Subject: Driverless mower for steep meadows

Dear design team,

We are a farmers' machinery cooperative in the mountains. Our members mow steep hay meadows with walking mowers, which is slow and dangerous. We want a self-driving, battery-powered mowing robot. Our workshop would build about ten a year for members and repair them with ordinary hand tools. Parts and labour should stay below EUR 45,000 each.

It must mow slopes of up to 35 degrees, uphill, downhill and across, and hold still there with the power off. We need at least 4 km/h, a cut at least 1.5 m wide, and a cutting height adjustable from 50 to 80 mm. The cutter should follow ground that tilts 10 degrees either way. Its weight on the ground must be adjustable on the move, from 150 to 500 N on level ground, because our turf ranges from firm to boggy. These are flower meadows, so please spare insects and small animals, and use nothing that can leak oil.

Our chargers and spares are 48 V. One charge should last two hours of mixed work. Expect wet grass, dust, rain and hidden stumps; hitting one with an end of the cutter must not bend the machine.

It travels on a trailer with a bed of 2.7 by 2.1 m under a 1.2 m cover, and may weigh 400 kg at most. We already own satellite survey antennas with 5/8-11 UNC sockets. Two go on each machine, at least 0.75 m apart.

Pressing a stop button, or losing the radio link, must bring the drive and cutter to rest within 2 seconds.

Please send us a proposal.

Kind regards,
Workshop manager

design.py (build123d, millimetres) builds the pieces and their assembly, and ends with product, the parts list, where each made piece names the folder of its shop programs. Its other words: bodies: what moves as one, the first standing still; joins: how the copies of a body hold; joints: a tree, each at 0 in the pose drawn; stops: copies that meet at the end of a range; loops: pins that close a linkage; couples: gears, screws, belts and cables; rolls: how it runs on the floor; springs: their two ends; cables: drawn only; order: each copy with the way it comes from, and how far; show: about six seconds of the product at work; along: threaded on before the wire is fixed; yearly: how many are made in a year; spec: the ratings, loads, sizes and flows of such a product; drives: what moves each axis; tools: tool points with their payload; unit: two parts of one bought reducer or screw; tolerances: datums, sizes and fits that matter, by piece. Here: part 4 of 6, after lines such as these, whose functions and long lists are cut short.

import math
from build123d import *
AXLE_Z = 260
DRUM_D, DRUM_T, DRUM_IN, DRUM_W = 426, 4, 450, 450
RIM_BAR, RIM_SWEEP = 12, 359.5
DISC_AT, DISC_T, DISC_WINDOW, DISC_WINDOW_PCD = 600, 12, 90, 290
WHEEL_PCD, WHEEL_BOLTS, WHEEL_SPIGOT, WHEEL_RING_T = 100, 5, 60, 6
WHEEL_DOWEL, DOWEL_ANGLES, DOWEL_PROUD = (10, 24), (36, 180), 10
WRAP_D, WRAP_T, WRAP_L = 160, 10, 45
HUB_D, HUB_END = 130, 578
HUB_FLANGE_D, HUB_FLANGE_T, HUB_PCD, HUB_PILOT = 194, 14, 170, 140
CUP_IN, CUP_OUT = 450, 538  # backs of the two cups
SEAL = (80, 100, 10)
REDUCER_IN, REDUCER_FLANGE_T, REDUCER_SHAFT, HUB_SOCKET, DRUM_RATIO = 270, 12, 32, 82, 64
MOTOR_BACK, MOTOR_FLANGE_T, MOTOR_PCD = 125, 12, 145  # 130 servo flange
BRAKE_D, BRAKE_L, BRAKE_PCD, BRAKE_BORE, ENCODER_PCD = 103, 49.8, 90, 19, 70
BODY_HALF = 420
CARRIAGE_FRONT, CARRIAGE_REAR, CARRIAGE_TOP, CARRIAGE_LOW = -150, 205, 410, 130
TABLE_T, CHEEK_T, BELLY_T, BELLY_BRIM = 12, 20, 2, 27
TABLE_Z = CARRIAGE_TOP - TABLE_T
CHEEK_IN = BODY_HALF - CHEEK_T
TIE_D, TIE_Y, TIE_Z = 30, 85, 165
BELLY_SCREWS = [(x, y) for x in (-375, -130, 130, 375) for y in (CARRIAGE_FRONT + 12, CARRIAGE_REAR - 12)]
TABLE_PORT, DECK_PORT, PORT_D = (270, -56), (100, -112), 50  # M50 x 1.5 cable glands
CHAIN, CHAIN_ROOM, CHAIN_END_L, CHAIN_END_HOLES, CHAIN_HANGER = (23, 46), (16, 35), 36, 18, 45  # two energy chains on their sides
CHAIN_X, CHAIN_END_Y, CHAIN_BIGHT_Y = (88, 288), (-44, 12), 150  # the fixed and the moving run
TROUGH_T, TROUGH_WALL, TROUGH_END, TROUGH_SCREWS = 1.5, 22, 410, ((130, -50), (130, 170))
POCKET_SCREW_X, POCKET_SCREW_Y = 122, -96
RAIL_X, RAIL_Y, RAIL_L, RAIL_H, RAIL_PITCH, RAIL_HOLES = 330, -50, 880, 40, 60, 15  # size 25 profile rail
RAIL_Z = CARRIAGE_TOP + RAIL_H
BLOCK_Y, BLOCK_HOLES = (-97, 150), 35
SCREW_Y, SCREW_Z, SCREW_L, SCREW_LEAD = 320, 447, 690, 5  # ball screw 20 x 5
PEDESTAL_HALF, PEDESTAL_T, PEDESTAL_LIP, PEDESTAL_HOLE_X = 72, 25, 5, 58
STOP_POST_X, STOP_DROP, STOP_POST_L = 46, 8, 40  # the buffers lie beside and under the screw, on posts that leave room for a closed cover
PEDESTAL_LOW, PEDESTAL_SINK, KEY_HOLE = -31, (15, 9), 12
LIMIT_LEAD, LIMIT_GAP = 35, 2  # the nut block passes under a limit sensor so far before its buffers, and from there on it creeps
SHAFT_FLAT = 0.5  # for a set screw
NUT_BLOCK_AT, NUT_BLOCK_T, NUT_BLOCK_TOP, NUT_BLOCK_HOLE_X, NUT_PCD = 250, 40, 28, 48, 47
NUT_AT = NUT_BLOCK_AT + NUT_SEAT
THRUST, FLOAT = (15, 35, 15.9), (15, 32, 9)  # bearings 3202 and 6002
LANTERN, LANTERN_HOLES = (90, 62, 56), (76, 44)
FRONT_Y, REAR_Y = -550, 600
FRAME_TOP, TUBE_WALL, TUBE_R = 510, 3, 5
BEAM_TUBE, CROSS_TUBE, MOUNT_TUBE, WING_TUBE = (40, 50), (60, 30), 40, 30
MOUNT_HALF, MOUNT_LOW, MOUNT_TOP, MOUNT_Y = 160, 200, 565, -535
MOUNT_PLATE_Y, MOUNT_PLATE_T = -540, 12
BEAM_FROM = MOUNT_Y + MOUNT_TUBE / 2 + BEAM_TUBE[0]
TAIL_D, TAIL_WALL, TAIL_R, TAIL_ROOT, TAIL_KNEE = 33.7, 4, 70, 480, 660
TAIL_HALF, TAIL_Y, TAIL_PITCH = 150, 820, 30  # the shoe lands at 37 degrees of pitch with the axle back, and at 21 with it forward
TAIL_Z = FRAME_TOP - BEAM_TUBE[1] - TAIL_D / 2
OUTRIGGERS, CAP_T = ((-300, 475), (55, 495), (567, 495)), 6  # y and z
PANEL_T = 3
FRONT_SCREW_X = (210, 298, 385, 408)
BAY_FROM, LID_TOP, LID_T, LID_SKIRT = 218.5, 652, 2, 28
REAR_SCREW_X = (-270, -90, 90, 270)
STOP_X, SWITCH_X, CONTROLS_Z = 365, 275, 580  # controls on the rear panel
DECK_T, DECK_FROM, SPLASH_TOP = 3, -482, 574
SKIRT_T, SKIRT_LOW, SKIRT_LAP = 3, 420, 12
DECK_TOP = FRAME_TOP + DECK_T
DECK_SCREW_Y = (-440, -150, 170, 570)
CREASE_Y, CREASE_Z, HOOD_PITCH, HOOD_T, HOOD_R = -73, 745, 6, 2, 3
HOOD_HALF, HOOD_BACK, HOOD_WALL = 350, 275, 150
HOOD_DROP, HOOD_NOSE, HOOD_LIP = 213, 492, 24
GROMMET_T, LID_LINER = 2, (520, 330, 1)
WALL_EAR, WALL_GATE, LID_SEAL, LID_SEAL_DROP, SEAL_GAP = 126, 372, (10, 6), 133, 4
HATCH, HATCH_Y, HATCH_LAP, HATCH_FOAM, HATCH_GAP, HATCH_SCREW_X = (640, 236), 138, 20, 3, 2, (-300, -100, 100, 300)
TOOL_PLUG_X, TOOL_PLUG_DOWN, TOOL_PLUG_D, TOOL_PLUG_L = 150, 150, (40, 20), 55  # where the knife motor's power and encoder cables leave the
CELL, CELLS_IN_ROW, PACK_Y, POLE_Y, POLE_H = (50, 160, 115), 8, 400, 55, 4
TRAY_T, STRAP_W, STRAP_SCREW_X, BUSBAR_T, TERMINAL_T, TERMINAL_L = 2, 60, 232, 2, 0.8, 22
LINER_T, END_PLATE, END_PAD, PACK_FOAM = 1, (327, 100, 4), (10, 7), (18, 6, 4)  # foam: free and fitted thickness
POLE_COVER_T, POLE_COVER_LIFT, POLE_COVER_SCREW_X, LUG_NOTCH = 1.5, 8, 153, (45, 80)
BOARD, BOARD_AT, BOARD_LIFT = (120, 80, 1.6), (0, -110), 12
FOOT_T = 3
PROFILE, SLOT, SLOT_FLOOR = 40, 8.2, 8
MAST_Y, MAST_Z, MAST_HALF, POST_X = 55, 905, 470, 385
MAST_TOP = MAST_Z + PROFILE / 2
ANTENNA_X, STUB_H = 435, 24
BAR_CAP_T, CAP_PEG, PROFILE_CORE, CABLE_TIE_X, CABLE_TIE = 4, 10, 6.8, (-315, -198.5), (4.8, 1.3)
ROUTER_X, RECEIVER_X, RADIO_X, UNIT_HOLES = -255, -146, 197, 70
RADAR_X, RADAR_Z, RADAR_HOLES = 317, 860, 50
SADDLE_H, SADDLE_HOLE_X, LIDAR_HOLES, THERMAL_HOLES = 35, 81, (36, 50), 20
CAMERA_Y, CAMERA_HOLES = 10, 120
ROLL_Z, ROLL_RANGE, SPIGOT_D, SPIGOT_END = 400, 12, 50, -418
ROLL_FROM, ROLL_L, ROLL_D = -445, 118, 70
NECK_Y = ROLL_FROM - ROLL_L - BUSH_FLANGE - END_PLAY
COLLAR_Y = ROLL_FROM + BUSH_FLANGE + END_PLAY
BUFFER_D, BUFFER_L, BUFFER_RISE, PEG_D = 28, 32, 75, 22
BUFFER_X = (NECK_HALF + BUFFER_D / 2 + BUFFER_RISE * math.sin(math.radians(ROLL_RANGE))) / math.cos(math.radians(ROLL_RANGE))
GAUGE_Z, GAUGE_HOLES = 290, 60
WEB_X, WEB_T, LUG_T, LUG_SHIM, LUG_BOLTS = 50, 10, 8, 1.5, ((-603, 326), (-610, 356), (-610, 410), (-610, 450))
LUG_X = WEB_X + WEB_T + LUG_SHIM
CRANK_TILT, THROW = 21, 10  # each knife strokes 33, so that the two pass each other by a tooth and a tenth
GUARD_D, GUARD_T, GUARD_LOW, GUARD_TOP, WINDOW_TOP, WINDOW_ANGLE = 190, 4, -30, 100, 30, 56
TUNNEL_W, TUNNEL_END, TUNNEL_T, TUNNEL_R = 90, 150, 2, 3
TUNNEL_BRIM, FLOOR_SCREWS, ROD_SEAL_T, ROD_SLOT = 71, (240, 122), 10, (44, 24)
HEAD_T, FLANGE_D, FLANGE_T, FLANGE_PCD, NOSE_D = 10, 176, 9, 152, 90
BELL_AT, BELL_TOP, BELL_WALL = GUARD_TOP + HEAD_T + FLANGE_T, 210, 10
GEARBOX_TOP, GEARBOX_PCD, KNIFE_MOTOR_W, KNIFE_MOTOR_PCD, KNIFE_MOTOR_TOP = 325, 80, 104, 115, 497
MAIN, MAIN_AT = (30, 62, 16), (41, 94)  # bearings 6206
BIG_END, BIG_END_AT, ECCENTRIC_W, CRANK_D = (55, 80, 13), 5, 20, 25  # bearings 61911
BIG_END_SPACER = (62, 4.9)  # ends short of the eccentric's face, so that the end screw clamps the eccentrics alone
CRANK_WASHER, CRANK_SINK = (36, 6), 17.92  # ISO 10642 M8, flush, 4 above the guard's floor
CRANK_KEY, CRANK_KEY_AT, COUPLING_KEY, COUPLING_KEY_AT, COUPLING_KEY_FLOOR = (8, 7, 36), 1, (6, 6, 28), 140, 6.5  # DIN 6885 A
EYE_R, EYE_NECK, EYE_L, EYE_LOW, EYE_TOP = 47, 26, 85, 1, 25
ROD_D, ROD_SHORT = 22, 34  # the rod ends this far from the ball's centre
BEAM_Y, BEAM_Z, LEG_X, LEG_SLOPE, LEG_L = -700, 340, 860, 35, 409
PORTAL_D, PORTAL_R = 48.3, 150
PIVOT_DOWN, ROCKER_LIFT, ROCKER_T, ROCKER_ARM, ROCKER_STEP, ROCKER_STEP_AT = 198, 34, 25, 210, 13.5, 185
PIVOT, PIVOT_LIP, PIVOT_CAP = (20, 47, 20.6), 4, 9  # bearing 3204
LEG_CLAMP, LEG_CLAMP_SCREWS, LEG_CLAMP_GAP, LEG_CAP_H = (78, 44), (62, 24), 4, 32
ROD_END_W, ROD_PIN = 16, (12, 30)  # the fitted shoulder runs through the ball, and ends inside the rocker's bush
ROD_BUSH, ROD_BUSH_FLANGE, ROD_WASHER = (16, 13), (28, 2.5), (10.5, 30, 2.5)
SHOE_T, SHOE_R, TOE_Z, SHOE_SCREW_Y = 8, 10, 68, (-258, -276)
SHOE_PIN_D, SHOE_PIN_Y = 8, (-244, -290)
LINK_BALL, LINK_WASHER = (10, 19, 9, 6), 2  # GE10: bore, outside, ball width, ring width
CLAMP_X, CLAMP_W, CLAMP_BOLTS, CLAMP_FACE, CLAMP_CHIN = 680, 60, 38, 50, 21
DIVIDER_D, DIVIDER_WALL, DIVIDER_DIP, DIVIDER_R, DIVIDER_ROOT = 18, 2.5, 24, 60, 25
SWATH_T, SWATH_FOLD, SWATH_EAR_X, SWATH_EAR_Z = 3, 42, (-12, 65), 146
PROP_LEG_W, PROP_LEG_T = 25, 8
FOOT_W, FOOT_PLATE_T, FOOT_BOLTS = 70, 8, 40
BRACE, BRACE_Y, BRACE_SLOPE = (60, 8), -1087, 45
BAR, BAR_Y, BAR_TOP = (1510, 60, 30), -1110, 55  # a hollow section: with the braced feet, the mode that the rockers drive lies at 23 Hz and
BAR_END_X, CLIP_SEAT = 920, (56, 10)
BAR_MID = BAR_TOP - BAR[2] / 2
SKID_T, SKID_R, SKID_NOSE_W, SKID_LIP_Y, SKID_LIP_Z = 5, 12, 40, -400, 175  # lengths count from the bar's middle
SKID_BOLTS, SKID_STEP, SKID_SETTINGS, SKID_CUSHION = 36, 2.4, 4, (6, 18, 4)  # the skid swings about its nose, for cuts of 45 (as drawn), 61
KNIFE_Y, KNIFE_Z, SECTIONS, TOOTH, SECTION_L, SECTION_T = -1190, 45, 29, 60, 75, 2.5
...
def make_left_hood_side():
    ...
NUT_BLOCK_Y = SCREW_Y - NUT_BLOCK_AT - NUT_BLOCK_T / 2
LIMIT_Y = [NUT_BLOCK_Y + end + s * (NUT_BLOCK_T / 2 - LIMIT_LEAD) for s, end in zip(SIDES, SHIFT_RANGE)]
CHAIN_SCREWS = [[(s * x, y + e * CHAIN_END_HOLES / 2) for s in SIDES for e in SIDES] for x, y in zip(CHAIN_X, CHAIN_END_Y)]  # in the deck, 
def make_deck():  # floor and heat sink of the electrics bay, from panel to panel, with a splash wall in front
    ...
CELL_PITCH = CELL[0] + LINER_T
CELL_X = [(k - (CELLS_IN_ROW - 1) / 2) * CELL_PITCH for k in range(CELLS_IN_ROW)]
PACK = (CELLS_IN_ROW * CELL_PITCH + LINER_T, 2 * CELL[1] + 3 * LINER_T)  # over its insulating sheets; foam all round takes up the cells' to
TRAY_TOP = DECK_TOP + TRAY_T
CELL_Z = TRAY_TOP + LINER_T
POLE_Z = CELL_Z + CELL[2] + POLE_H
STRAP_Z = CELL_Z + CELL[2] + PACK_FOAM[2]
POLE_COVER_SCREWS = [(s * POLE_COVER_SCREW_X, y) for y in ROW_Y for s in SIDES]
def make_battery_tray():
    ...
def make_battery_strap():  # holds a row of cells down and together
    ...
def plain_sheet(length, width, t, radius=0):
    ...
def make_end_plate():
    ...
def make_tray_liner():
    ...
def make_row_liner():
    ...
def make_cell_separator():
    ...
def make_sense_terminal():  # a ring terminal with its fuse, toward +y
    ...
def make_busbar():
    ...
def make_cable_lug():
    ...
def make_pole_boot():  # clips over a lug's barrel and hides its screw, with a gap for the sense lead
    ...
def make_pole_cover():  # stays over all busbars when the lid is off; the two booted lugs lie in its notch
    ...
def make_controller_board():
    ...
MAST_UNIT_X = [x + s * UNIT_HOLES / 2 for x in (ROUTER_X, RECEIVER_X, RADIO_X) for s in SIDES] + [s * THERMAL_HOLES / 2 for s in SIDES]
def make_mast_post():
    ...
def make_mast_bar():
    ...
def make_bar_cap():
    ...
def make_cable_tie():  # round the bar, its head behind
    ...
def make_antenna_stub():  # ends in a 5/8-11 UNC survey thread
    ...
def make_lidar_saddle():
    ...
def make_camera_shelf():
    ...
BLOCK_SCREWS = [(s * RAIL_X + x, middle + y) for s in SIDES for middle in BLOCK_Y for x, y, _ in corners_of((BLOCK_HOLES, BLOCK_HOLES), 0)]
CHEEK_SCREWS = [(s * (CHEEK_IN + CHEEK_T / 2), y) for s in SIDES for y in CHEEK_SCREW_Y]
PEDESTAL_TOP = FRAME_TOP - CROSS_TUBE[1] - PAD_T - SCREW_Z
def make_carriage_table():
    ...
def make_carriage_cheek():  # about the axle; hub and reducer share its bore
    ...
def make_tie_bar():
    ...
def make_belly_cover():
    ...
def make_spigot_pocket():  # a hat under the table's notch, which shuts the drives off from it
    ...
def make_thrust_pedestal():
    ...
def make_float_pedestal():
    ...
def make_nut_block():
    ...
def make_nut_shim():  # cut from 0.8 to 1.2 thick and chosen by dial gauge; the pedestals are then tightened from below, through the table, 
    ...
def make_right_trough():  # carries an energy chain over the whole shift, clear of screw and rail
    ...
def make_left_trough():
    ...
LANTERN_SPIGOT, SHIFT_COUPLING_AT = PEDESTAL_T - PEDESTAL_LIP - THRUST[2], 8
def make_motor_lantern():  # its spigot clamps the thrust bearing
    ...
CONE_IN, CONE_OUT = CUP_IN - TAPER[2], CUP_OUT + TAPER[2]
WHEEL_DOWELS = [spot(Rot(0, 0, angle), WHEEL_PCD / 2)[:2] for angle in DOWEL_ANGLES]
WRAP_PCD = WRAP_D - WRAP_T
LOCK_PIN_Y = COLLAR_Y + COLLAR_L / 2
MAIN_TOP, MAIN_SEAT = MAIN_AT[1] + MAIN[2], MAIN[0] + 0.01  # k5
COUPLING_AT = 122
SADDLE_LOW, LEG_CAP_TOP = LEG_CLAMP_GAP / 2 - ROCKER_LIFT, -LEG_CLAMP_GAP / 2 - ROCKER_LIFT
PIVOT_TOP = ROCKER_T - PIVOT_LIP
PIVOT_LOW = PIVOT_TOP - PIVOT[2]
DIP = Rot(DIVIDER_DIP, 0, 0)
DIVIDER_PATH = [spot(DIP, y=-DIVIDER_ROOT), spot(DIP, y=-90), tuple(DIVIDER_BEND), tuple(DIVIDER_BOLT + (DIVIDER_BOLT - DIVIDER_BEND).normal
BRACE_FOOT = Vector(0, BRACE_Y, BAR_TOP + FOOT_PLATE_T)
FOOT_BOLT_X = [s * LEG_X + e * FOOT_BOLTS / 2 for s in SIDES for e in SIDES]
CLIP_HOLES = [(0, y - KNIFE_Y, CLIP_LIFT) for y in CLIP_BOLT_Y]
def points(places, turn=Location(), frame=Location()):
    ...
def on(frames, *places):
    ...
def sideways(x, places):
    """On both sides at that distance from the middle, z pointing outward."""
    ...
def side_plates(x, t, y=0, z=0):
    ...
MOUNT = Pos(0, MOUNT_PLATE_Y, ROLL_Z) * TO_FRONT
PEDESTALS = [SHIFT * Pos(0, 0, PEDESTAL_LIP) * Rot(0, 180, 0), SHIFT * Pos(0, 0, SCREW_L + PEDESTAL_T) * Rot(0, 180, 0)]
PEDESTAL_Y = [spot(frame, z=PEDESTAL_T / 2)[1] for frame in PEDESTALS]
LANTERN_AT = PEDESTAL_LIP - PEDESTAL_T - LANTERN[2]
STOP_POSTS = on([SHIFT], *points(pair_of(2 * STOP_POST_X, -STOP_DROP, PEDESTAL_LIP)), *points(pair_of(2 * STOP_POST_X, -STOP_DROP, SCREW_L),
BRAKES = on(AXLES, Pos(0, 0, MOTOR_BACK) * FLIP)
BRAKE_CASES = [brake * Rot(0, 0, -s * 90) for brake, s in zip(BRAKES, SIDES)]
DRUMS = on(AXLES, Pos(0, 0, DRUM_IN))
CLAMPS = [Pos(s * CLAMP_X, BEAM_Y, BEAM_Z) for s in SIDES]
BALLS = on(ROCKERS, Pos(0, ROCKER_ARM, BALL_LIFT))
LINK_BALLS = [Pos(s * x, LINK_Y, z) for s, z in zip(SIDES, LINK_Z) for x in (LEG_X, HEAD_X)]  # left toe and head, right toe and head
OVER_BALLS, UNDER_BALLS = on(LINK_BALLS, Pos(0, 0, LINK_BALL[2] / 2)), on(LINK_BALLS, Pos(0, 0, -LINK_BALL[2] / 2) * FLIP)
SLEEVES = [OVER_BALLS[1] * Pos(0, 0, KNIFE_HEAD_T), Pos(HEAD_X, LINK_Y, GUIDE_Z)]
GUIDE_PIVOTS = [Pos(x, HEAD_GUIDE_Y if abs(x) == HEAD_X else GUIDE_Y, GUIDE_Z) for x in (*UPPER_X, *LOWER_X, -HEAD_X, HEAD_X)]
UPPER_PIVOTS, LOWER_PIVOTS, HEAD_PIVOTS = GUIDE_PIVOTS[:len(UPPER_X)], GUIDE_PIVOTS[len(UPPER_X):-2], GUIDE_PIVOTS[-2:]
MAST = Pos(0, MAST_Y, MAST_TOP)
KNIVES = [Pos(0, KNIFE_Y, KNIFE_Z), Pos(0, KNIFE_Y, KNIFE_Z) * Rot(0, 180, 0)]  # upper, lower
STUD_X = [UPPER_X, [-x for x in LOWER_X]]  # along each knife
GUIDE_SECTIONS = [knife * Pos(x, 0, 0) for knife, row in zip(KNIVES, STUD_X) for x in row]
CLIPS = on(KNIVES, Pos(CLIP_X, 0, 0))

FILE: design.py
LUG_AT = [(CELL_X[-1], y - s * POLE_Y) for y, s in zip(ROW_Y, SIDES)]  # plus, minus
BUSBAR_POLES = [(x, y + s * POLE_Y * (-1) ** k) for y, s in zip(ROW_Y, SIDES) for k, x in enumerate(CELL_X[:-1])]
BUSBARS = [Pos(x + CELL_PITCH / 2, y, POLE_Z) for x, y in BUSBAR_POLES] + [Pos(CELL_X[0], PACK_Y, POLE_Z) * Rot(0, 0, 90)]
TAPPED_POLES = [*BUSBAR_POLES, (CELL_X[0], ROW_Y[0] + POLE_Y), *LUG_AT]  # 17 for 16 cells
SENSE_TERMINALS = [Pos(x, y, POLE_Z + BUSBAR_T) * Rot(0, 0, 0 if y + POLE_Y in ROW_Y else 180) for x, y in TAPPED_POLES]
PACK_ENDS = [Pos(0, PACK_Y, TRAY_TOP + END_PLATE[1] / 2) * Rot(0, 0, 90 - 90 * s) * Pos(PACK[0] / 2, 0, 0) * TO_SIDE for s in SIDES]
CONTROLS = [Pos(x, REAR_Y, CONTROLS_Z) * TO_REAR for x in CONTROL_X]
TOOL_PLUGS = [SLOPE * Pos(s * TOOL_PLUG_X, -TOOL_PLUG_DOWN, HATCH_GAP + HOOD_T) * Rot(0, 0, 40 * s) for s in SIDES]


def divider_tip(s):
    knee, tip = (Vector(s * x, y, z) for x, y, z in DIVIDER_PATH[-2:])
    return Plane(origin=tip, z_dir=tip - knee).location


AT = {
    "Side beam": [Pos(s * RAIL_X, 0, FRAME_TOP - BEAM_TUBE[1] / 2) for s in SIDES],
    "Front beam": [Pos(0, BEAM_FROM - BEAM_TUBE[0] / 2, FRAME_TOP - BEAM_TUBE[1] / 2)],
    "Cross beam": [Pos(0, y, CROSS_Z) for y in PEDESTAL_Y],
    "Rear beam": [Pos(0, REAR_IN - CROSS_TUBE[0] / 2, CROSS_Z)],
    "Outrigger": [Pos(s * FRAME_OUT, y, z) * Rot(0, 0, 90 - 90 * s) for s in SIDES for y, z in OUTRIGGERS],
    "Outrigger cap": [place for s in (0, 1) for y, z in OUTRIGGERS for place in [side_plates(PANEL_IN - CAP_T, CAP_T, y, z)[s]]],
    "Rail seat": [Pos(s * RAIL_X, RAIL_Y, RAIL_Z) for s in SIDES],
    "Pedestal pad": points([p for y in PEDESTAL_Y for p in pair_of(2 * PEDESTAL_HOLE_X, y, SCREW_Z + PEDESTAL_TOP)]),
    "Mount post": [Pos(s * (MOUNT_HALF - MOUNT_TUBE / 2), MOUNT_Y, MOUNT_LOW) for s in SIDES],
    "Mount rail": [Pos(0, MOUNT_Y, z) for z in (MOUNT_LOW + MOUNT_TUBE / 2, MOUNT_TOP - MOUNT_TUBE / 2)],
    "Wing": [Pos(s * MOUNT_HALF, FRONT_Y + PANEL_T + WING_TUBE / 2, z) * Rot(0, 90 - 90 * s, 0) for s in SIDES for z in WING_Z],
    "Mount plate": [MOUNT],
    "Mount rib": [Pos(0, MOUNT_PLATE_Y, ROLL_Z) * Rot(0, 90 - 90 * s, 0) for s in SIDES],
    "Tail skid": [Location()], "Tail shoe": [Pos(0, TAIL_Y, TAIL_Z) * Rot(TAIL_PITCH, 0, 0) * Pos(0, 0, -TAIL_D / 2)],
    "Tail plug": points(pair_of(2 * RAIL_X, TAIL_ROOT, TAIL_Z), TO_FRONT),
    "Roll housing": [Pos(0, ROLL_FROM, ROLL_Z) * TO_FRONT],
    "Roll bush": [Pos(0, ROLL_FROM - ROLL_L, ROLL_Z) * TO_FRONT, Pos(0, ROLL_FROM, ROLL_Z) * TO_REAR],
    "Roll stop": points(pair_of(2 * BUFFER_X, BUFFER_RISE), frame=MOUNT),
    "Roll buffer": points(pair_of(2 * BUFFER_X, BUFFER_RISE, MOUNT_PLATE_T), frame=MOUNT),
    "Strain sensor": [MOUNT * Pos(0, GAUGE_Z - ROLL_Z, 0) * FLIP],
    "Strain sensor screw": points(pair_of(GAUGE_HOLES, GAUGE_Z - ROLL_Z, -11), FLIP, MOUNT),

    "Front plate": [Pos(0, FRONT_Y, 0)],
    "Front plate screw": points([(s * x, FRONT_Y, z) for s in SIDES for x in FRONT_SCREW_X for z in WING_Z], TO_FRONT),
    "Side panel": side_plates(PANEL_IN, PANEL_T),
    "Rail skirt": side_plates(PANEL_IN - SKIRT_T, SKIRT_T),
    "Side panel screw": sideways(BODY_HALF, OUTRIGGERS),
    "Cover nut": on(sideways(PANEL_IN, COVER_SCREWS), FLIP),

    "Cover screw": sideways(BODY_HALF + HOOD_T, COVER_SCREWS),
    "Rear panel": [Pos(0, REAR_Y, 0) * TO_FRONT],
    "Rear panel screw": points([(x, REAR_Y, CROSS_Z) for x in REAR_SCREW_X], TO_REAR),
    "Emergency stop button": CONTROLS[:2], "Isolator": CONTROLS[2:3], "Charge socket": CONTROLS[3:],
    "Control nut": on(CONTROLS, Pos(0, 0, -PANEL_T) * FLIP),
    "Battery lid": [Pos(0, 0, LID_TOP)],
    "Lid liner": [Pos(0, PACK_Y + 5, LID_TOP - LID_T - LID_LINER[2])],
    "Lid seal": [HOOD * Pos(0, HOOD_BACK, -LID_SEAL_DROP) * TO_REAR],
    "Corner seal": points(pair_of(2 * BODY_HALF - LID_SEAL[0], HOOD_BACK, CORNER_SEAL_L / 2 - HOOD_DROP), TO_REAR, HOOD),
    "Hatch seal": [HOOD], "Hatch": [HOOD * Pos(0, 0, HATCH_GAP)],
    "Hatch nut": points([(x, y, -HOOD_T) for x, y in HATCH_SCREWS], FLIP, HOOD),
    "Hatch screw": points([(x, y, HATCH_GAP + HOOD_T) for x, y in HATCH_SCREWS], frame=HOOD),
    "Front hatch seal": [SLOPE], "Front hatch": [SLOPE * Pos(0, 0, HATCH_GAP)],
    "Front hatch nut": points([(x, y, -HOOD_T) for x, y in FRONT_HATCH_SCREWS], FLIP, SLOPE),
    "Front hatch screw": points([(x, y, HATCH_GAP + HOOD_T) for x, y in FRONT_HATCH_SCREWS], frame=SLOPE),
    "Hood top": [HOOD], "Left hood side": [HOOD], "Right hood side": [HOOD],
    "Post grommet": [HOOD * grommet_plane(s).location for s in SIDES],
    "Power plug": TOOL_PLUGS[:1], "Power plug nut": on(TOOL_PLUGS[:1], Pos(0, 0, -HOOD_T) * FLIP),
    "Signal plug": TOOL_PLUGS[1:], "Signal plug nut": on(TOOL_PLUGS[1:], Pos(0, 0, -HOOD_T) * FLIP),
    "Deck": [Pos(0, 0, FRAME_TOP)],
    "Deck screw": points([(s * RAIL_X, y, DECK_TOP) for s in SIDES for y in DECK_SCREW_Y]),
    "Cable gland": points(pair_of(2 * DECK_PORT[0], DECK_PORT[1], DECK_TOP)) + points(pair_of(2 * TABLE_PORT[0], TABLE_PORT[1], TABLE_Z), FLIP),
    "Gland nut": points(pair_of(2 * DECK_PORT[0], DECK_PORT[1], FRAME_TOP), FLIP) + points(pair_of(2 * TABLE_PORT[0], TABLE_PORT[1], CARRIAGE_TOP)),
    "Unit nut": points([(x, y, FRAME_TOP) for x, y in UNIT_SCREWS], FLIP),
    "Unit screw": points([(x, y, DECK_TOP + FOOT_T) for x, y in UNIT_SCREWS]),
    **UNIT_PLACES,
    "Board standoff": points([(x, y, FRAME_TOP) for x, y in BOARD_SCREWS]),
    "Controller board": [Pos(*BOARD_AT, FRAME_TOP + BOARD_LIFT)],
    "Board screw": points([(x, y, FRAME_TOP + BOARD_LIFT + BOARD[2]) for x, y in BOARD_SCREWS]),

    "Battery tray": [Pos(0, PACK_Y, DECK_TOP)],
    "Battery cell": [Pos(x, y, CELL_Z) for y in ROW_Y for x in CELL_X],
    "Tray liner": [Pos(0, PACK_Y, TRAY_TOP)],
    "Row liner": [Pos(0, PACK_Y + k * (CELL[1] + LINER_T) + LINER_T / 2, CELL_Z + CELL[2] / 2) * TO_FRONT for k in (-1, 0, 1)],
    "Cell separator": [Pos(k * CELL_PITCH - PACK[0] / 2, y, CELL_Z + CELL[2] / 2) * TO_SIDE for y in ROW_Y for k in range(CELLS_IN_ROW + 1)],
    "End pad": PACK_ENDS, "End plate": on(PACK_ENDS, Pos(0, 0, END_PAD[1])),
    "Side foam": [Pos(0, PACK_Y + s * PACK[1] / 2, CELL_Z + CELL[2] / 3) * Rot(-90 * s, 0, 0) for s in SIDES],
    "Top foam": [Pos(0, y + s * (STRAP_W - PACK_FOAM[0]) / 2, CELL_Z + CELL[2]) for y in ROW_Y for s in SIDES],
    "Battery strap": [Pos(0, y, TRAY_TOP) for y in ROW_Y],
    "Strap nut": points([(x, y, FRAME_TOP) for x, y in STRAP_SCREWS], FLIP),
    "Strap screw": points([(x, y, TRAY_TOP + TRAY_T) for x, y in STRAP_SCREWS]),
    "Busbar": BUSBARS,
    "Cable lug": [Pos(x, y, POLE_Z) for x, y in LUG_AT],
    "Sense terminal": SENSE_TERMINALS,
    "Plus boot": [Pos(*LUG_AT[0], POLE_Z)], "Minus boot": [Pos(*LUG_AT[1], POLE_Z)],
    "Pole cover standoff": points([(x, y, STRAP_Z) for x, y in POLE_COVER_SCREWS]),
    "Pole cover": [Pos(0, PACK_Y, STRAP_Z + POLE_COVER_LIFT)],
    "Pole cover screw": points([(x, y, STRAP_Z + POLE_COVER_LIFT + POLE_COVER_T) for x, y in POLE_COVER_SCREWS]),
    "Pole screw": [Pos(x, y, POLE_Z + BUSBAR_T + TERMINAL_T * ((x, y) in TAPPED_POLES)) for row in ROW_Y for x in CELL_X for y in (row - POLE_Y, row + POLE_Y)],

    "Mast post": points(pair_of(2 * POST_X, MAST_Y, FRAME_TOP)),
    "Post screw": points(pair_of(2 * POST_X, MAST_Y, FRAME_TOP - TUBE_WALL), FLIP),
    "Mast bar": [Pos(0, MAST_Y, MAST_Z)],
    "Bar cap": sideways(MAST_HALF, [(MAST_Y, MAST_Z)]), "Cable tie": [Pos(x, MAST_Y, MAST_Z) * TO_SIDE for x in CABLE_TIE_X],
    "Mast screw": points(pair_of(2 * POST_X), frame=MAST),
    "Antenna stub": points(pair_of(2 * ANTENNA_X), frame=MAST),
    "Stub screw": points(pair_of(2 * ANTENNA_X, z=-PROFILE), FLIP, MAST),
    "GNSS antenna": points(pair_of(2 * ANTENNA_X, z=STUB_H), frame=MAST),
    "Router": [MAST * Pos(ROUTER_X, 0, 0)], "GNSS receiver": [MAST * Pos(RECEIVER_X, 0, 0)], "Radio receiver": [MAST * Pos(RADIO_X, 0, 0)], "Thermal camera": [MAST],
    "Sensor screw": points([(x, MAST_Y, MAST_Z - SLOT_FLOOR) for x in MAST_UNIT_X], FLIP),
    "Safety radar": [Pos(RADAR_X, MAST_Y - PROFILE / 2, RADAR_Z) * TO_FRONT],
    "Radar screw": points(pair_of(RADAR_HOLES, MAST_Y + SLOT_FLOOR, MAST_Z, RADAR_X), TO_REAR),
    "Lidar saddle": [MAST],
    "Saddle nut": points(pair_of(2 * SADDLE_HOLE_X, z=PANEL_T), frame=MAST),
    "Saddle screw": points(pair_of(2 * SADDLE_HOLE_X, z=-PROFILE - PANEL_T), FLIP, MAST),
    "Lidar": [MAST * Pos(0, 0, SADDLE_H)],
    "Lidar screw": points(corners_of(LIDAR_HOLES, SADDLE_H - PANEL_T), FLIP, MAST),
    "Camera shelf": [MAST * Pos(0, 0, -PROFILE - PANEL_T)],
    "Stereo camera": [Pos(0, CAMERA_Y, MAST_TOP - PROFILE - PANEL_T)],
    "Camera screw": points(pair_of(CAMERA_HOLES, CAMERA_Y, MAST_TOP - PROFILE)),

    "Rail": [Pos(s * RAIL_X, RAIL_Y, RAIL_Z) * FLIP for s in SIDES],
    "Rail screw": points([(s * RAIL_X, RAIL_Y + y, RAIL_Z - 13) for s in SIDES for y in RAIL_HOLE_AT], FLIP),
    "Rail block": [Pos(s * RAIL_X, y, RAIL_Z) * FLIP for s in SIDES for y in BLOCK_Y],
    "Block screw": points([(x, y, TABLE_Z) for x, y in BLOCK_SCREWS], FLIP),
    "Ball screw": [SHIFT],
    "Ball nut": [SHIFT * Pos(0, 0, NUT_AT)],
    "Nut block": [SHIFT * Pos(0, 0, NUT_BLOCK_AT)],
    "Ball nut bolt": points([(x, y, NUT_AT + NUT_FLANGE) for x, y in NUT_HOLES], frame=SHIFT),
    "Nut block bolt": points(pair_of(2 * NUT_BLOCK_HOLE_X, NUT_BLOCK_Y, TABLE_Z), FLIP),
    "Thrust pedestal": PEDESTALS[:1], "Float pedestal": PEDESTALS[1:],
    "Pedestal screw": points([p for y in PEDESTAL_Y for p in pair_of(2 * PEDESTAL_HOLE_X, y, SCREW_Z + PEDESTAL_LOW + PEDESTAL_SINK[1])], FLIP),
    "Thrust bearing outer ring": [SHIFT * FLIP], "Thrust bearing inner ring": [SHIFT * FLIP],
    "Thrust nut": [SHIFT * Pos(0, 0, -THRUST[2]) * FLIP],
    "Float bearing outer ring": [SHIFT * Pos(0, 0, SCREW_L)], "Float bearing inner ring": [SHIFT * Pos(0, 0, SCREW_L)],
    "Stop post": STOP_POSTS, "Shift buffer": on(STOP_POSTS, Pos(0, 0, STOP_POST_L)),
    "Rear screw cover": [SHIFT * Pos(0, 0, COVER_ENDS[0][0])], "Front screw cover": [SHIFT * Pos(0, 0, COVER_ENDS[1][0]) * FLIP],
    "Limit sensor": [Pos(0, y, SCREW_Z + NUT_BLOCK_TOP + LIMIT_GAP) for y in LIMIT_Y],
    "Limit sensor nut": points([(0, y, DECK_TOP) for y in LIMIT_Y]) + points([(0, y, FRAME_TOP) for y in LIMIT_Y], FLIP),
    "Shift coupling": [SHIFT * Pos(0, 0, LANTERN_AT + SHIFT_COUPLING_AT)],
    "Shift set screw": points([(0, SHAFT_FLAT - d / 2 - 8, LANTERN_AT + SHIFT_COUPLING_AT + z) for d, (_, _, z) in zip((14, 12), SHIFT_GRUBS)], TO_FRONT, SHIFT),
    "Motor lantern": [SHIFT * Pos(0, 0, LANTERN_AT)], "Shift motor": [SHIFT * Pos(0, 0, LANTERN_AT)], "Shift motor shaft": [SHIFT * Pos(0, 0, LANTERN_AT)],
    "Lantern screw": points(corners_of(LANTERN_HOLES, LANTERN_AT - 10), FLIP, SHIFT),

    "Carriage table": [Pos(0, 0, TABLE_Z)],
    "Nut shim": [Pos(0, NUT_BLOCK_Y, CARRIAGE_TOP)],
    **dict.fromkeys(("Left trough", "Right trough"), [Pos(0, 0, CARRIAGE_TOP)]),
    "Trough screw": [Pos(s * x, y, CARRIAGE_TOP + TROUGH_T) for s in SIDES for x, y in TROUGH_SCREWS],
    "Chain end": points(pair_of(2 * CHAIN_X[0], CHAIN_END_Y[0], FRAME_TOP - CHAIN_HANGER), FLIP) + points(pair_of(2 * CHAIN_X[1], CHAIN_END_Y[1], CARRIAGE_TOP + TROUGH_T)),
    "Chain hanger": points([(x, y, FRAME_TOP) for x, y in CHAIN_SCREWS[0]], FLIP),
    "Hanger screw": points([(x, y, DECK_TOP) for x, y in CHAIN_SCREWS[0]]),
    "Chain screw": points([(x, y, TABLE_Z) for x, y in CHAIN_SCREWS[1]], FLIP),
    "Carriage cheek": side_plates(CHEEK_IN, CHEEK_T, z=AXLE_Z),
    "Cheek screw": points([(x, y, CARRIAGE_TOP) for x, y in CHEEK_SCREWS]),
    "Tie bar": [Pos(0, s * TIE_Y, TIE_Z) * TO_SIDE for s in SIDES],
    "Tie screw": sideways(BODY_HALF, [(s * TIE_Y, TIE_Z) for s in SIDES]),
    "Belly cover": [Pos(0, 0, AXLE_Z)],
    "Spigot pocket": [Location()], "Pocket screw": points(pair_of(2 * POCKET_SCREW_X, POCKET_SCREW_Y, TABLE_Z - BELLY_T), FLIP),
    "Belly screw": points([(x, y, TABLE_Z - BELLY_T) for x, y in BELLY_SCREWS], FLIP),
    **dict.fromkeys(("Hub housing", "Hub shaft", "Drum reducer", "Drum reducer carrier", "Drum reducer sun", "Drum motor", "Drum motor rotor"), AXLES),
    "Hub screw": on(AXLES, *points(circle_of(HUB_PCD, 6, BODY_HALF + HUB_FLANGE_T, 30))),
    **dict.fromkeys(("Hub bearing cup", "Hub bearing cone"), on(AXLES, Pos(0, 0, CUP_IN) * FLIP, Pos(0, 0, CUP_OUT))),
    "Hub nut": on(AXLES, Pos(0, 0, CONE_IN) * FLIP),
    "Hub seal": on(AXLES, Pos(0, 0, HUB_END - 1 - SEAL[2])),
    "Hub cap": on(AXLES, Pos(0, 0, DISC_AT + 10)),
    "Reducer screw": on(AXLES, *points(circle_of(HUB_PCD, 6, CHEEK_IN - REDUCER_FLANGE_T), FLIP)),
    "Drum motor screw": on(AXLES, *points(circle_of(MOTOR_PCD, 4, REDUCER_IN - MOTOR_FLANGE_T, 45), FLIP)),
    "Drum brake": BRAKE_CASES, "Drum brake disc": BRAKES,
    "Release lever": on(BRAKE_CASES, Pos(RELEASE_MOUTH) * Rot(0, 90, 0)),
    "Brake screw": on(BRAKE_CASES, *points(circle_of(BRAKE_PCD, 3, BRAKE_L))),
    "Drum encoder": on(BRAKE_CASES, Pos(0, 0, BRAKE_L)), "Drum encoder hub": on(BRAKES, Pos(0, 0, BRAKE_L)),
    "Encoder set screw": on(BRAKES, Pos(0, 0, BRAKE_L) * Pos(ENCODER_GRUB) * Rot(0, 90, 0)),
    "Encoder screw": on(BRAKE_CASES, *points(circle_of(ENCODER_PCD, 2, BRAKE_L + FOOT_T, 90))),
    "Drum shell": DRUMS,
    "Drum rim": on(DRUMS, Pos(0, 0, DRUM_W - RIM_BAR / 2)),
    "Drum disc": on(AXLES, Pos(0, 0, DISC_AT)),
    "Wrap guard": on(AXLES, Pos(0, 0, DISC_AT - WRAP_L)),
    "Wrap guard screw": on(AXLES, *points(circle_of(WRAP_PCD, WHEEL_BOLTS, DISC_AT + DISC_T))),
    "Spike": on(DRUMS, *SPIKE_SEATS),
    "Spike screw": on(on(DRUMS, *SPIKE_SEATS), Pos(0, 0, -DRUM_T - 0.08) * FLIP),
    "Wheel dowel": on(AXLES, *[Pos(x, y, DISC_AT + DOWEL_PROUD - WHEEL_DOWEL[1]) for x, y in WHEEL_DOWELS]),
    "Wheel ring": on(AXLES, Pos(0, 0, DISC_AT + DISC_T)),
    "Wheel bolt": on(AXLES, *points(circle_of(WHEEL_PCD, WHEEL_BOLTS, DISC_AT + DISC_T + WHEEL_RING_T))),

    "Spigot": [Pos(0, SPIGOT_END, ROLL_Z) * TO_FRONT * Rot(0, 0, 90)],
    "Spigot collar": [Pos(0, COLLAR_Y, ROLL_Z) * TO_REAR * Rot(0, 0, 90)],
    "Locking bolt": sideways(ROLL_D / 2, [(LOCK_PIN_Y, ROLL_Z)])[1:], "Locking nut": sideways(ROLL_D / 2, [(LOCK_PIN_Y, ROLL_Z)])[:1],
    "Neck plate": [Pos(0, NECK_Y, ROLL_Z) * TO_FRONT],
    "Neck web": side_plates(WEB_X, WEB_T),
    "Head plate": [CRANK * Pos(0, 0, GUARD_TOP)],
    **dict.fromkeys(("Crank guard", "Crank housing", "Centring ring", "Motor bell", "Knife gearbox", "Knife gearbox sun", "Knife motor", "Knife motor rotor"), [CRANK]),
    "Crank shaft": [SHAFT], "Knife gearbox carrier": [SHAFT],
    "Rod tunnel": [CRANK * Rot(0, 0, 90 - 90 * s) for s in SIDES],
    "Rod seal": [CRANK * Rot(0, 90 - 90 * s, 0) * Pos(TUNNEL_END - ROD_SEAL_T, 0, 0) * TO_SIDE for s in SIDES],
    "Guard floor": [CRANK * Pos(0, 0, GUARD_LOW - TUNNEL_T)],
    "Floor nut": points(corners_of(FLOOR_SCREWS, GUARD_LOW + TUNNEL_T), frame=CRANK),
    "Floor screw": points(corners_of(FLOOR_SCREWS, GUARD_LOW - TUNNEL_T), FLIP, CRANK),
    "Bell screw": points(circle_of(FLANGE_PCD, 6, BELL_AT + FLANGE_T), frame=CRANK),
    "Gearbox screw": points(circle_of(GEARBOX_PCD, 4, BELL_TOP - BELL_WALL, 45), FLIP, CRANK),
    "Knife motor screw": points(circle_of(KNIFE_MOTOR_PCD, 4, GEARBOX_TOP + MOTOR_FLANGE_T, 45), frame=CRANK),
    "Knife coupling": [SHAFT * Pos(0, 0, COUPLING_AT)], "Knife set screw": [SHAFT * Pos(-22, 0, COUPLING_AT + KNIFE_GRUB[2]) * Rot(0, -90, 0)],
    "Coupling key": [SHAFT * Pos(COUPLING_KEY_FLOOR, 0, COUPLING_KEY_AT)], "Crank key": [SHAFT * Pos(CRANK_D / 2 - 4, 0, CRANK_KEY_AT)],
    **dict.fromkeys(("Main bearing outer ring", "Main bearing inner ring"), [CRANK * Pos(0, 0, z) for z in MAIN_AT]),
    **dict.fromkeys(("Bearing spacer", "Outer spacer"), [CRANK * Pos(0, 0, MAIN_AT[0] + MAIN[2])]),
    "Crank nut": [CRANK * Pos(0, 0, MAIN_TOP)],
    "Eccentric": THROWS,
    **dict.fromkeys(("Big end outer ring", "Big end inner ring"), on(THROWS, Pos(0, THROW, BIG_END_AT))),
    "Big end spacer": on(THROWS, Pos(0, THROW, BIG_END_AT - BIG_END_SPACER[1])),
    "Crank washer": [CRANK * Pos(0, 0, -ECCENTRIC_W) * FLIP], "Crank bolt": [CRANK * Pos(0, 0, -ECCENTRIC_W - CRANK_WASHER[1]) * FLIP],
    "Rod eye": EYES, "Big end circlip": on(EYES, Pos(0, 0, BIG_END_AT + BIG_END[2])),
    "Rod stud": on(RODS, Pos(EYE_L + 22.5, 0, 0) * Rot(0, 90, 0)),
    "Connecting rod": on(RODS, Pos(EYE_L, 0, 0) * Rot(0, 90, 0)),
    "Jam nut": on(RODS, Pos(ROD_L - ROD_SHORT, 0, 0) * Rot(0, 90, 0)),
    "Rod end": [rod * Pos(ROD_L, 0, 0) * Rot(s * (LEG_SLOPE - CRANK_TILT), 0, 0) for rod, s in zip(RODS, SIDES)],
    "Rod end ball": BALLS,
    "Rod bush": on(ROCKERS, Pos(0, ROCKER_ARM, ROCKER_STEP)),
    "Rod bolt": on(BALLS, Pos(0, 0, ROD_END_W / 2)),
    "Rod washer": on(ROCKERS, Pos(0, ROCKER_ARM, 0) * FLIP), "Rod nut": on(ROCKERS, Pos(0, ROCKER_ARM, -ROD_WASHER[2]) * FLIP),

    "Portal tube": [LEGS],
    "Left hoop": [LEGS], "Right hoop": [LEGS],
    "Beam stiffener": [Pos(0, BEAM_Y, BEAM_Z - PORTAL_D / 2) * TO_FRONT],
    "Beam rib": [Pos(0, BEAM_Y + PORTAL_D / 2, BEAM_Z)],
    "Portal lug": side_plates(LUG_X, LUG_T, BEAM_Y, BEAM_Z), "Lug shim": side_plates(WEB_X + WEB_T, LUG_SHIM),
    "Lug bolt": sideways(LUG_X + LUG_T, LUG_BOLTS),
    "Portal foot": points(pair_of(2 * LEG_X, BAR_Y, BAR_TOP)),
    "Foot brace": points(pair_of(2 * LEG_X, BRACE_FOOT.Y, BRACE_FOOT.Z), Rot(BRACE_SLOPE, 0, 0)),
    "Rocker pivot": ROCKERS, "Leg cap": ROCKERS, "Rocker": ROCKERS, "Rocker shoe": ROCKERS,
    "Leg cap screw": on(ROCKERS, *points(corners_of(LEG_CLAMP_SCREWS, LEG_CAP_TOP - LEG_CAP_H), FLIP)),
    **dict.fromkeys(("Pivot bearing outer ring", "Pivot bearing inner ring"), on(ROCKERS, Pos(0, 0, PIVOT_LOW))),
    "Pivot cap": on(ROCKERS, Pos(0, 0, PIVOT_TOP)), "Pivot nut": on(ROCKERS, Pos(0, 0, PIVOT_TOP + PIVOT_CAP)),
    "Shoe screw": on(ROCKERS, *[Pos(0, y, ROCKER_T) for y in SHOE_SCREW_Y]),
    "Shoe pin": on(ROCKERS, *[Pos(0, y, -SHOE_T) for y in SHOE_PIN_Y]),
    "Knife link": [Pos(s * (HEAD_X + LINK_L / 2), LINK_Y, z - LINK_BALL[3] / 2) for s, z in zip(SIDES, LINK_Z)],
    **dict.fromkeys(("Link bearing ring", "Link bearing ball"), LINK_BALLS),
    "Short link spacer": OVER_BALLS[::3], "Long link spacer": OVER_BALLS[2:3],
    "Link washer": [UNDER_BALLS[2], UNDER_BALLS[3] * Pos(0, 0, KNIFE_HEAD_T)],
    "Link bolt": UNDER_BALLS[:1], "Short link bolt": UNDER_BALLS[1:2],
    "Long link bolt": [UNDER_BALLS[2] * Pos(0, 0, LINK_WASHER), UNDER_BALLS[3] * Pos(0, 0, KNIFE_HEAD_T + LINK_WASHER)],
    "Toe nut": points(pair_of(2 * LEG_X, LINK_Y, TOE_Z + SHOE_T)),
    "Head sleeve": SLEEVES, "Head washer": on(SLEEVES, Pos(0, 0, HEAD_SLEEVE_L)), "Head nut": on(SLEEVES, Pos(0, 0, HEAD_SLEEVE_L + LINK_WASHER)),
    "Divider clamp": CLAMPS, "Left divider rod": CLAMPS[:1], "Right divider rod": CLAMPS[1:],
    "Divider plug": [clamp * divider_tip(s) for clamp, s in zip(CLAMPS, SIDES)],
    "Divider set screw": on(CLAMPS, DIP * Pos(0, -39, -DIVIDER_D / 2 - 12) * FLIP),
    "Left swath plate": on(CLAMPS[:1], Pos(0, PORTAL_D / 2 + SWATH_T, 0) * TO_FRONT), "Right swath plate": on(CLAMPS[1:], Pos(0, PORTAL_D / 2 + SWATH_T, 0) * TO_FRONT),
    "Clamp bolt": on(CLAMPS, *points(pair_of(CLAMP_BOLTS, -CLAMP_FACE), TO_FRONT)),
    "Prop leg": [clamp * Pos(0, PORTAL_D / 2 + SWATH_T + PROP_LEG_T / 2, 0) * Rot(0, 0, 90 - 90 * s) * TO_FRONT for clamp, s in zip(CLAMPS, SIDES)],
    "Clamp nut": on(CLAMPS, *points(pair_of(CLAMP_BOLTS, PORTAL_D / 2 + SWATH_T + PROP_LEG_T), TO_REAR)),

    "Bar back": [Pos(0, BAR_Y, BAR_MID)], "Bar end": [Pos(0, BAR_Y, BAR_MID) * Rot(0, 0, 90 - 90 * s) for s in SIDES],
    "Left skid": [Pos(-LEG_X, BAR_Y, 0)], "Right skid": [Pos(LEG_X, BAR_Y, 0)],
    "Skid bolt": sideways(BAR_END_X + SKID_T, [(BAR_Y + s * SKID_BOLTS / 2, BAR_MID) for s in SIDES]),
    "Skid cushion": points(pair_of(2 * LEG_X, BAR_Y + SKID_LIP_Y, SKID_LIP_Z), FLIP),
    "Divider bolt": points(pair_of(2 * LEG_X, BAR_Y + SKID_LIP_Y, SKID_LIP_Z + DIVIDER_D)),
    "Divider nut": points(pair_of(2 * LEG_X, BAR_Y + SKID_LIP_Y, SKID_LIP_Z - SKID_CUSHION[2] - SKID_T), FLIP),
    "Foot bolt": [Pos(x, BAR_Y, BAR_TOP + FOOT_PLATE_T) for x in FOOT_BOLT_X],
    "Guide holder": on(UPPER_PIVOTS + LOWER_PIVOTS, Pos(0, 0, HOLDER_LOW - GUIDE_Z)), "Head holder": on(HEAD_PIVOTS, Pos(0, 0, HOLDER_LOW - GUIDE_Z)),
    "Guide bush": on(GUIDE_PIVOTS, Pos(0, 0, HOLDER_LOW + HOLDER_H - GUIDE_Z), Pos(0, 0, HOLDER_LOW + HOLDER_WELL[1] - GUIDE_Z) * FLIP),
    "Guide cap": on(GUIDE_PIVOTS, Pos(0, 0, HOLDER_LOW - GUIDE_Z)), "Guide felt": on(GUIDE_PIVOTS, Pos(0, 0, HOLDER_LOW + HOLDER_H - GUIDE_Z)),
    **dict.fromkeys(("Guide pin", "Guide shim"), on(GUIDE_PIVOTS, Pos(0, 0, -GUIDE_SHIM))),
    "Arm bush": on(GUIDE_SECTIONS, Pos(0, -STUD_AHEAD, KNIFE_T + ARM_BUSH_HEAD[1]) * FLIP), "Head bush": SLEEVES,

    "Knife clip": CLIPS,
    "Clip shim": on(on(CLIPS, *points(CLIP_HOLES)), Pos(0, 0, -GUIDE_SHIM)), "Clip bolt": on(on(CLIPS, *points(CLIP_HOLES)), Pos(0, 0, CLIP_T)),
    "Upper guide arm": UPPER_PIVOTS, "Lower guide arm": LOWER_PIVOTS, "Upper head arm": HEAD_PIVOTS[:1], "Lower head arm": HEAD_PIVOTS[1:],
    "Guide bolt": on(UPPER_PIVOTS, Pos(0, 0, UPPER_ARM_T)) + on(LOWER_PIVOTS, Pos(0, 0, LOWER_ARM_T)) + on(HEAD_PIVOTS, Pos(0, 0, HEAD_ARM_T)),
    "Knife section": [knife * Pos(x, 0, 0) for knife, row in zip(KNIVES, STUD_X) for x in SECTION_X if x not in row],
    "Guide section": GUIDE_SECTIONS,
    "Knife rivet": on(KNIVES, *[Pos(x, 0, 0) for x in RIVET_X if x not in RIVET_X[HEAD_RIVETS]]),
    "Head rivet": on(KNIVES, *[Pos(x, 0, 0) for x in RIVET_X[HEAD_RIVETS]]),
    "Knife back": on(KNIVES, Pos(0, 0, SECTION_T + BACK[1] / 2)),
    "Knife stud": on(GUIDE_SECTIONS, Pos(0, -STUD_AHEAD, SECTION_T)), "Stud rivet": on(GUIDE_SECTIONS, Pos(0, -STUD_AHEAD, 0)),
    "Knife head": on(KNIVES, Pos(-HEAD_X, 0, KNIFE_T)),
}
AT["Rivet nut"] = on(AT["Front plate screw"] + AT["Rear panel screw"], Pos(0, 0, -PANEL_T)) + on(AT["Deck screw"], Pos(0, 0, -DECK_T))


def placed(name, piece):
    return [place * piece for place in AT[name]]


if __name__ == "__main__":
    assembly = Compound(children=[
        *placed("Side beam", make_side_beam()),  # Side beam
        *placed("Front beam", make_front_beam()),  # Front beam
        *placed("Cross beam", make_cross_beam()),  # Cross beam
        *placed("Rear beam", make_rear_beam()),  # Rear beam
        *placed("Outrigger", make_outrigger()),  # Outrigger
        *placed("Outrigger cap", make_outrigger_cap()),  # Outrigger cap
        *placed("Rail seat", make_rail_seat()),  # Rail seat
        *placed("Pedestal pad", make_pedestal_pad()),  # Pedestal pad
        *placed("Mount post", make_mount_post()),  # Mount post
        *placed("Mount rail", make_mount_rail()),  # Mount rail
        *placed("Wing", make_wing()),  # Wing
        *placed("Mount plate", make_mount_plate()),  # Mount plate
        *placed("Mount rib", make_mount_rib()),  # Mount rib
        *placed("Tail skid", make_tail_skid()),  # Tail skid
        *placed("Tail shoe", make_tail_shoe()),  # Tail shoe
        *placed("Tail plug", tube_plug(TAIL_D, TAIL_WALL)),  # Tail plug
        *placed("Roll housing", make_roll_housing()),  # Roll housing
        *placed("Roll bush", make_roll_bush()),  # Roll bush
        *placed("Roll stop", make_roll_stop()),  # Roll stop
        *placed("Roll buffer", ring(PEG_D - 0.8, BUFFER_D, BUFFER_L)),  # Roll buffer
        *placed("Strain sensor", make_strain_sensor()),  # Strain sensor
        *placed("Strain sensor screw", cap_screw(6, 18)),  # Strain sensor screw
        *placed("Front plate", make_front_plate()),  # Front plate
        *placed("Front plate screw", button_screw(5, 16)),  # Front plate screw
        *placed("Rivet nut", make_rivet_nut()),  # Rivet nut
        *placed("Side panel", make_side_panel()),  # Side panel
        *placed("Rail skirt", make_rail_skirt()),  # Rail skirt
        *placed("Side panel screw", button_screw(5, 10)),  # Side panel screw
        *placed("Cover nut", clinch_nut(5)),  # Cover nut
        *placed("Cover screw", button_screw(5, 10)),  # Cover screw
        *placed("Rear panel", make_rear_panel()),  # Rear panel
        *placed("Rear panel screw", button_screw(5, 16)),  # Rear panel screw
        *placed("Emergency stop button", make_stop_button()),  # Emergency stop button
        *placed("Isolator", make_isolator()),  # Isolator
        *placed("Charge socket", make_charge_socket()),  # Charge socket
        *placed("Control nut", panel_nut(22, 27)),  # Control nut
        *placed("Battery lid", make_battery_lid()),  # Battery lid
        *placed("Lid liner", make_lid_liner()),  # Lid liner
        *placed("Lid seal", plain_sheet(2 * BODY_HALF, *LID_SEAL)),  # Lid seal
        *placed("Corner seal", plain_sheet(LID_SEAL[0], CORNER_SEAL_L, LID_SEAL[1])),  # Corner seal
        *placed("Hatch seal", make_hatch_seal()),  # Hatch seal
        *placed("Hatch", make_hatch()),  # Hatch
        *placed("Hatch nut", clinch_nut(5)),  # Hatch nut
        *placed("Hatch screw", button_screw(5, 10)),  # Hatch screw
        *placed("Front hatch seal", make_front_hatch_seal()),  # Front hatch seal
        *placed("Front hatch", make_front_hatch()),  # Front hatch
        *placed("Front hatch nut", clinch_nut(5)),  # Front hatch nut
        *placed("Front hatch screw", button_screw(5, 10)),  # Front hatch screw
        *placed("Hood top", make_hood_top()),  # Hood top
        *placed("Left hood side", make_left_hood_side()),  # Left hood side
        *placed("Right hood side", make_right_hood_side()),  # Right hood side
        *placed("Post grommet", make_post_grommet()),  # Post grommet
        *placed("Power plug", tool_plug(TOOL_PLUG_D[0])),  # Power plug
        *placed("Power plug nut", panel_nut(TOOL_PLUG_D[0], 46)),  # Power plug nut
        *placed("Signal plug", tool_plug(TOOL_PLUG_D[1])),  # Signal plug
        *placed("Signal plug nut", panel_nut(20, 24)),  # Signal plug nut
        *placed("Deck", make_deck()),  # Deck
        *placed("Deck screw", button_screw(5, 16)),  # Deck screw
        *placed("Cable gland", make_cable_gland()),  # Cable gland
        *placed("Gland nut", panel_nut(PORT_D, 60)),  # Gland nut
        *placed("Unit nut", clinch_nut(4)),  # Unit nut
        *placed("Unit screw", cap_screw(4, 10)),  # Unit screw
        *placed("Inverter", deck_unit("Inverter", 7)),  # Inverter
        *placed("Converter", deck_unit("Converter", 8)),  # Converter
        *placed("Navigation computer", deck_unit("Navigation computer", 9)),  # Navigation computer
        *placed("Shift driver", deck_unit("Shift driver")),  # Shift driver
        *placed("Safety relay", deck_unit("Safety relay")),  # Safety relay
        *placed("Contactor", deck_unit("Contactor")),  # Contactor
        *placed("Fuse block", deck_unit("Fuse block")),  # Fuse block
        *placed("Battery manager", deck_unit("Battery manager")),  # Battery manager
        *placed("Main fuse", deck_unit("Main fuse")),  # Main fuse
        *placed("Auxiliary fuses", deck_unit("Auxiliary fuses")),  # Auxiliary fuses
        *placed("Brake chopper", deck_unit("Brake chopper", 6)),  # Brake chopper
        *placed("Brake resistor", deck_unit("Brake resistor")),  # Brake resistor
        *placed("Board standoff", ring(3, 4.2, BOARD_LIFT)),  # Board standoff
        *placed("Controller board", make_controller_board()),  # Controller board
        *placed("Board screw", cap_screw(3, 8)),  # Board screw
        *placed("Battery tray", make_battery_tray()),  # Battery tray
        *placed("Battery cell", make_cell()),  # Battery cell
        *placed("Tray liner", make_tray_liner()),  # Tray liner
        *placed("Row liner", make_row_liner()),  # Row liner
        *placed("Cell separator", make_cell_separator()),  # Cell separator
        *placed("End pad", plain_sheet(PACK[1], END_PLATE[1], END_PAD[0])),  # End pad
        *placed("End plate", make_end_plate()),  # End plate
        *placed("Side foam", plain_sheet(PACK[0], *PACK_FOAM[:2])),  # Side foam
        *placed("Top foam", plain_sheet(PACK[0], *PACK_FOAM[:2])),  # Top foam
        *placed("Battery strap", make_battery_strap()),  # Battery strap
        *placed("Strap nut", clinch_nut(5)),  # Strap nut
        *placed("Strap screw", button_screw(5, 10)),  # Strap screw
        *placed("Busbar", make_busbar()),  # Busbar
        *placed("Cable lug", make_cable_lug()),  # Cable lug
        *placed("Sense terminal", make_sense_terminal()),  # Sense terminal
        *placed("Pole screw", button_screw(6, 12)),  # Pole screw
        *placed("Plus boot", make_pole_boot()),  # Plus boot
        *placed("Minus boot", make_pole_boot()),  # Minus boot
        *placed("Pole cover standoff", ring(3, 4.2, POLE_COVER_LIFT)),  # Pole cover standoff
        *placed("Pole cover", make_pole_cover()),  # Pole cover
        *placed("Pole cover screw", turned([(3, -6), (3, 0), (8, 0), (8, 1), (5, 2.4)])),  # Pole cover screw
        *placed("Mast post", make_mast_post()),  # Mast post
        *placed("Post screw", cap_screw(8, 20)),  # Post screw
        *placed("Mast bar", make_mast_bar()),  # Mast bar
        *placed("Bar cap", make_bar_cap()),  # Bar cap
        *placed("Cable tie", make_cable_tie()),  # Cable tie
        *placed("Mast screw", button_screw(8, 60)),  # Mast screw
        *placed("Antenna stub", make_antenna_stub()),  # Antenna stub
        *placed("Stub screw", button_screw(8, 50)),  # Stub screw
        *placed("GNSS antenna", make_gnss_antenna()),  # GNSS antenna
        *placed("Router", make_router()),  # Router
        *placed("GNSS receiver", make_gnss_receiver()),  # GNSS receiver
        *placed("Radio receiver", make_radio_receiver()),  # Radio receiver
        *placed("Thermal camera", make_thermal_camera()),  # Thermal camera
        *placed("Sensor screw", cap_screw(4, 35)),  # Sensor screw
        *placed("Safety radar", make_safety_radar()),  # Safety radar
        *placed("Radar screw", cap_screw(4, 35)),  # Radar screw
        *placed("Lidar saddle", make_lidar_saddle()),  # Lidar saddle
        *placed("Saddle nut", clinch_nut(4)),  # Saddle nut
        *placed("Saddle screw", cap_screw(4, 50)),  # Saddle screw
        *placed("Lidar", make_lidar()),  # Lidar
        *placed("Lidar screw", cap_screw(4, 10)),  # Lidar screw
        *placed("Camera shelf", make_camera_shelf()),  # Camera shelf
        *placed("Stereo camera", make_stereo_camera()),  # Stereo camera
        *placed("Camera screw", cap_screw(4, 10)),  # Camera screw
        *placed("Rail", make_rail()),  # Rail
        *placed("Rail screw", cap_screw(6, 20)),  # Rail screw
        *placed("Rail block", make_rail_block()),  # Rail block
        *placed("Block screw", cap_screw(6, 18)),  # Block screw
        *placed("Ball screw", make_ball_screw()),  # Ball screw
        *placed("Ball nut", make_ball_nut()),  # Ball nut
        *placed("Nut block", make_nut_block()),  # Nut block
        *placed("Ball nut bolt", button_screw(6, 20)),  # Ball nut bolt
        *placed("Nut block bolt", cap_screw(10, 30)),  # Nut block bolt
        *placed("Thrust pedestal", make_thrust_pedestal()),  # Thrust pedestal
        *placed("Float pedestal", make_float_pedestal()),  # Float pedestal
        *placed("Pedestal screw", cap_screw(8, 70)),  # Pedestal screw
        *placed("Thrust bearing outer ring", outer_ring(THRUST)),  # Thrust bearing outer ring
        *placed("Thrust bearing inner ring", inner_ring(THRUST)),  # Thrust bearing inner ring
        *placed("Thrust nut", shaft_nut(15, 25, 8)),  # Thrust nut
        *placed("Float bearing outer ring", outer_ring(FLOAT)),  # Float bearing outer ring
        *placed("Float bearing inner ring", inner_ring(FLOAT)),  # Float bearing inner ring
        *placed("Shift buffer", rubber_buffer(25, 20, 6, 18)),  # Shift buffer
        *placed("Stop post", make_stop_post()),  # Stop post
        *placed("Rear screw cover", screw_cover(*COVER_ENDS[0])),  # Rear screw cover
        *placed("Front screw cover", screw_cover(*COVER_ENDS[1])),  # Front screw cover
        *placed("Limit sensor", turned([(12, 0), (12, 50)])),  # Limit sensor
        *placed("Limit sensor nut", panel_nut(12, 17)),  # Limit sensor nut
        *placed("Shift coupling", make_shift_coupling()),  # Shift coupling
        *placed("Shift set screw", set_screw(6, 8)),  # Shift set screw
        *placed("Motor lantern", make_motor_lantern()),  # Motor lantern
        *placed("Shift motor", make_shift_motor()),  # Shift motor
        *placed("Shift motor shaft", make_shift_motor_shaft()),  # Shift motor shaft
        *placed("Lantern screw", cap_screw(5, 80)),  # Lantern screw
        *placed("Carriage table", make_carriage_table()),  # Carriage table
        *placed("Nut shim", make_nut_shim()),  # Nut shim
        *placed("Left trough", make_left_trough()),  # Left trough
        *placed("Right trough", make_right_trough()),  # Right trough
        *placed("Trough screw", button_screw(5, 10)),  # Trough screw
        *placed("Chain end", make_chain_end()),  # Chain end
        *placed("Chain hanger", ring(5.3, 12, CHAIN_HANGER)),  # Chain hanger
        *placed("Hanger screw", cap_screw(5, 55)),  # Hanger screw
        *placed("Chain screw", cap_screw(5, 20)),  # Chain screw
        *placed("Carriage cheek", make_carriage_cheek()),  # Carriage cheek
        *placed("Cheek screw", cap_screw(8, 30)),  # Cheek screw
        *placed("Tie bar", make_tie_bar()),  # Tie bar
        *placed("Tie screw", cap_screw(10, 40)),  # Tie screw
        *placed("Belly cover", make_belly_cover()),  # Belly cover
        *placed("Belly screw", button_screw(5, 10)),  # Belly screw
        *placed("Spigot pocket", make_spigot_pocket()),  # Spigot pocket
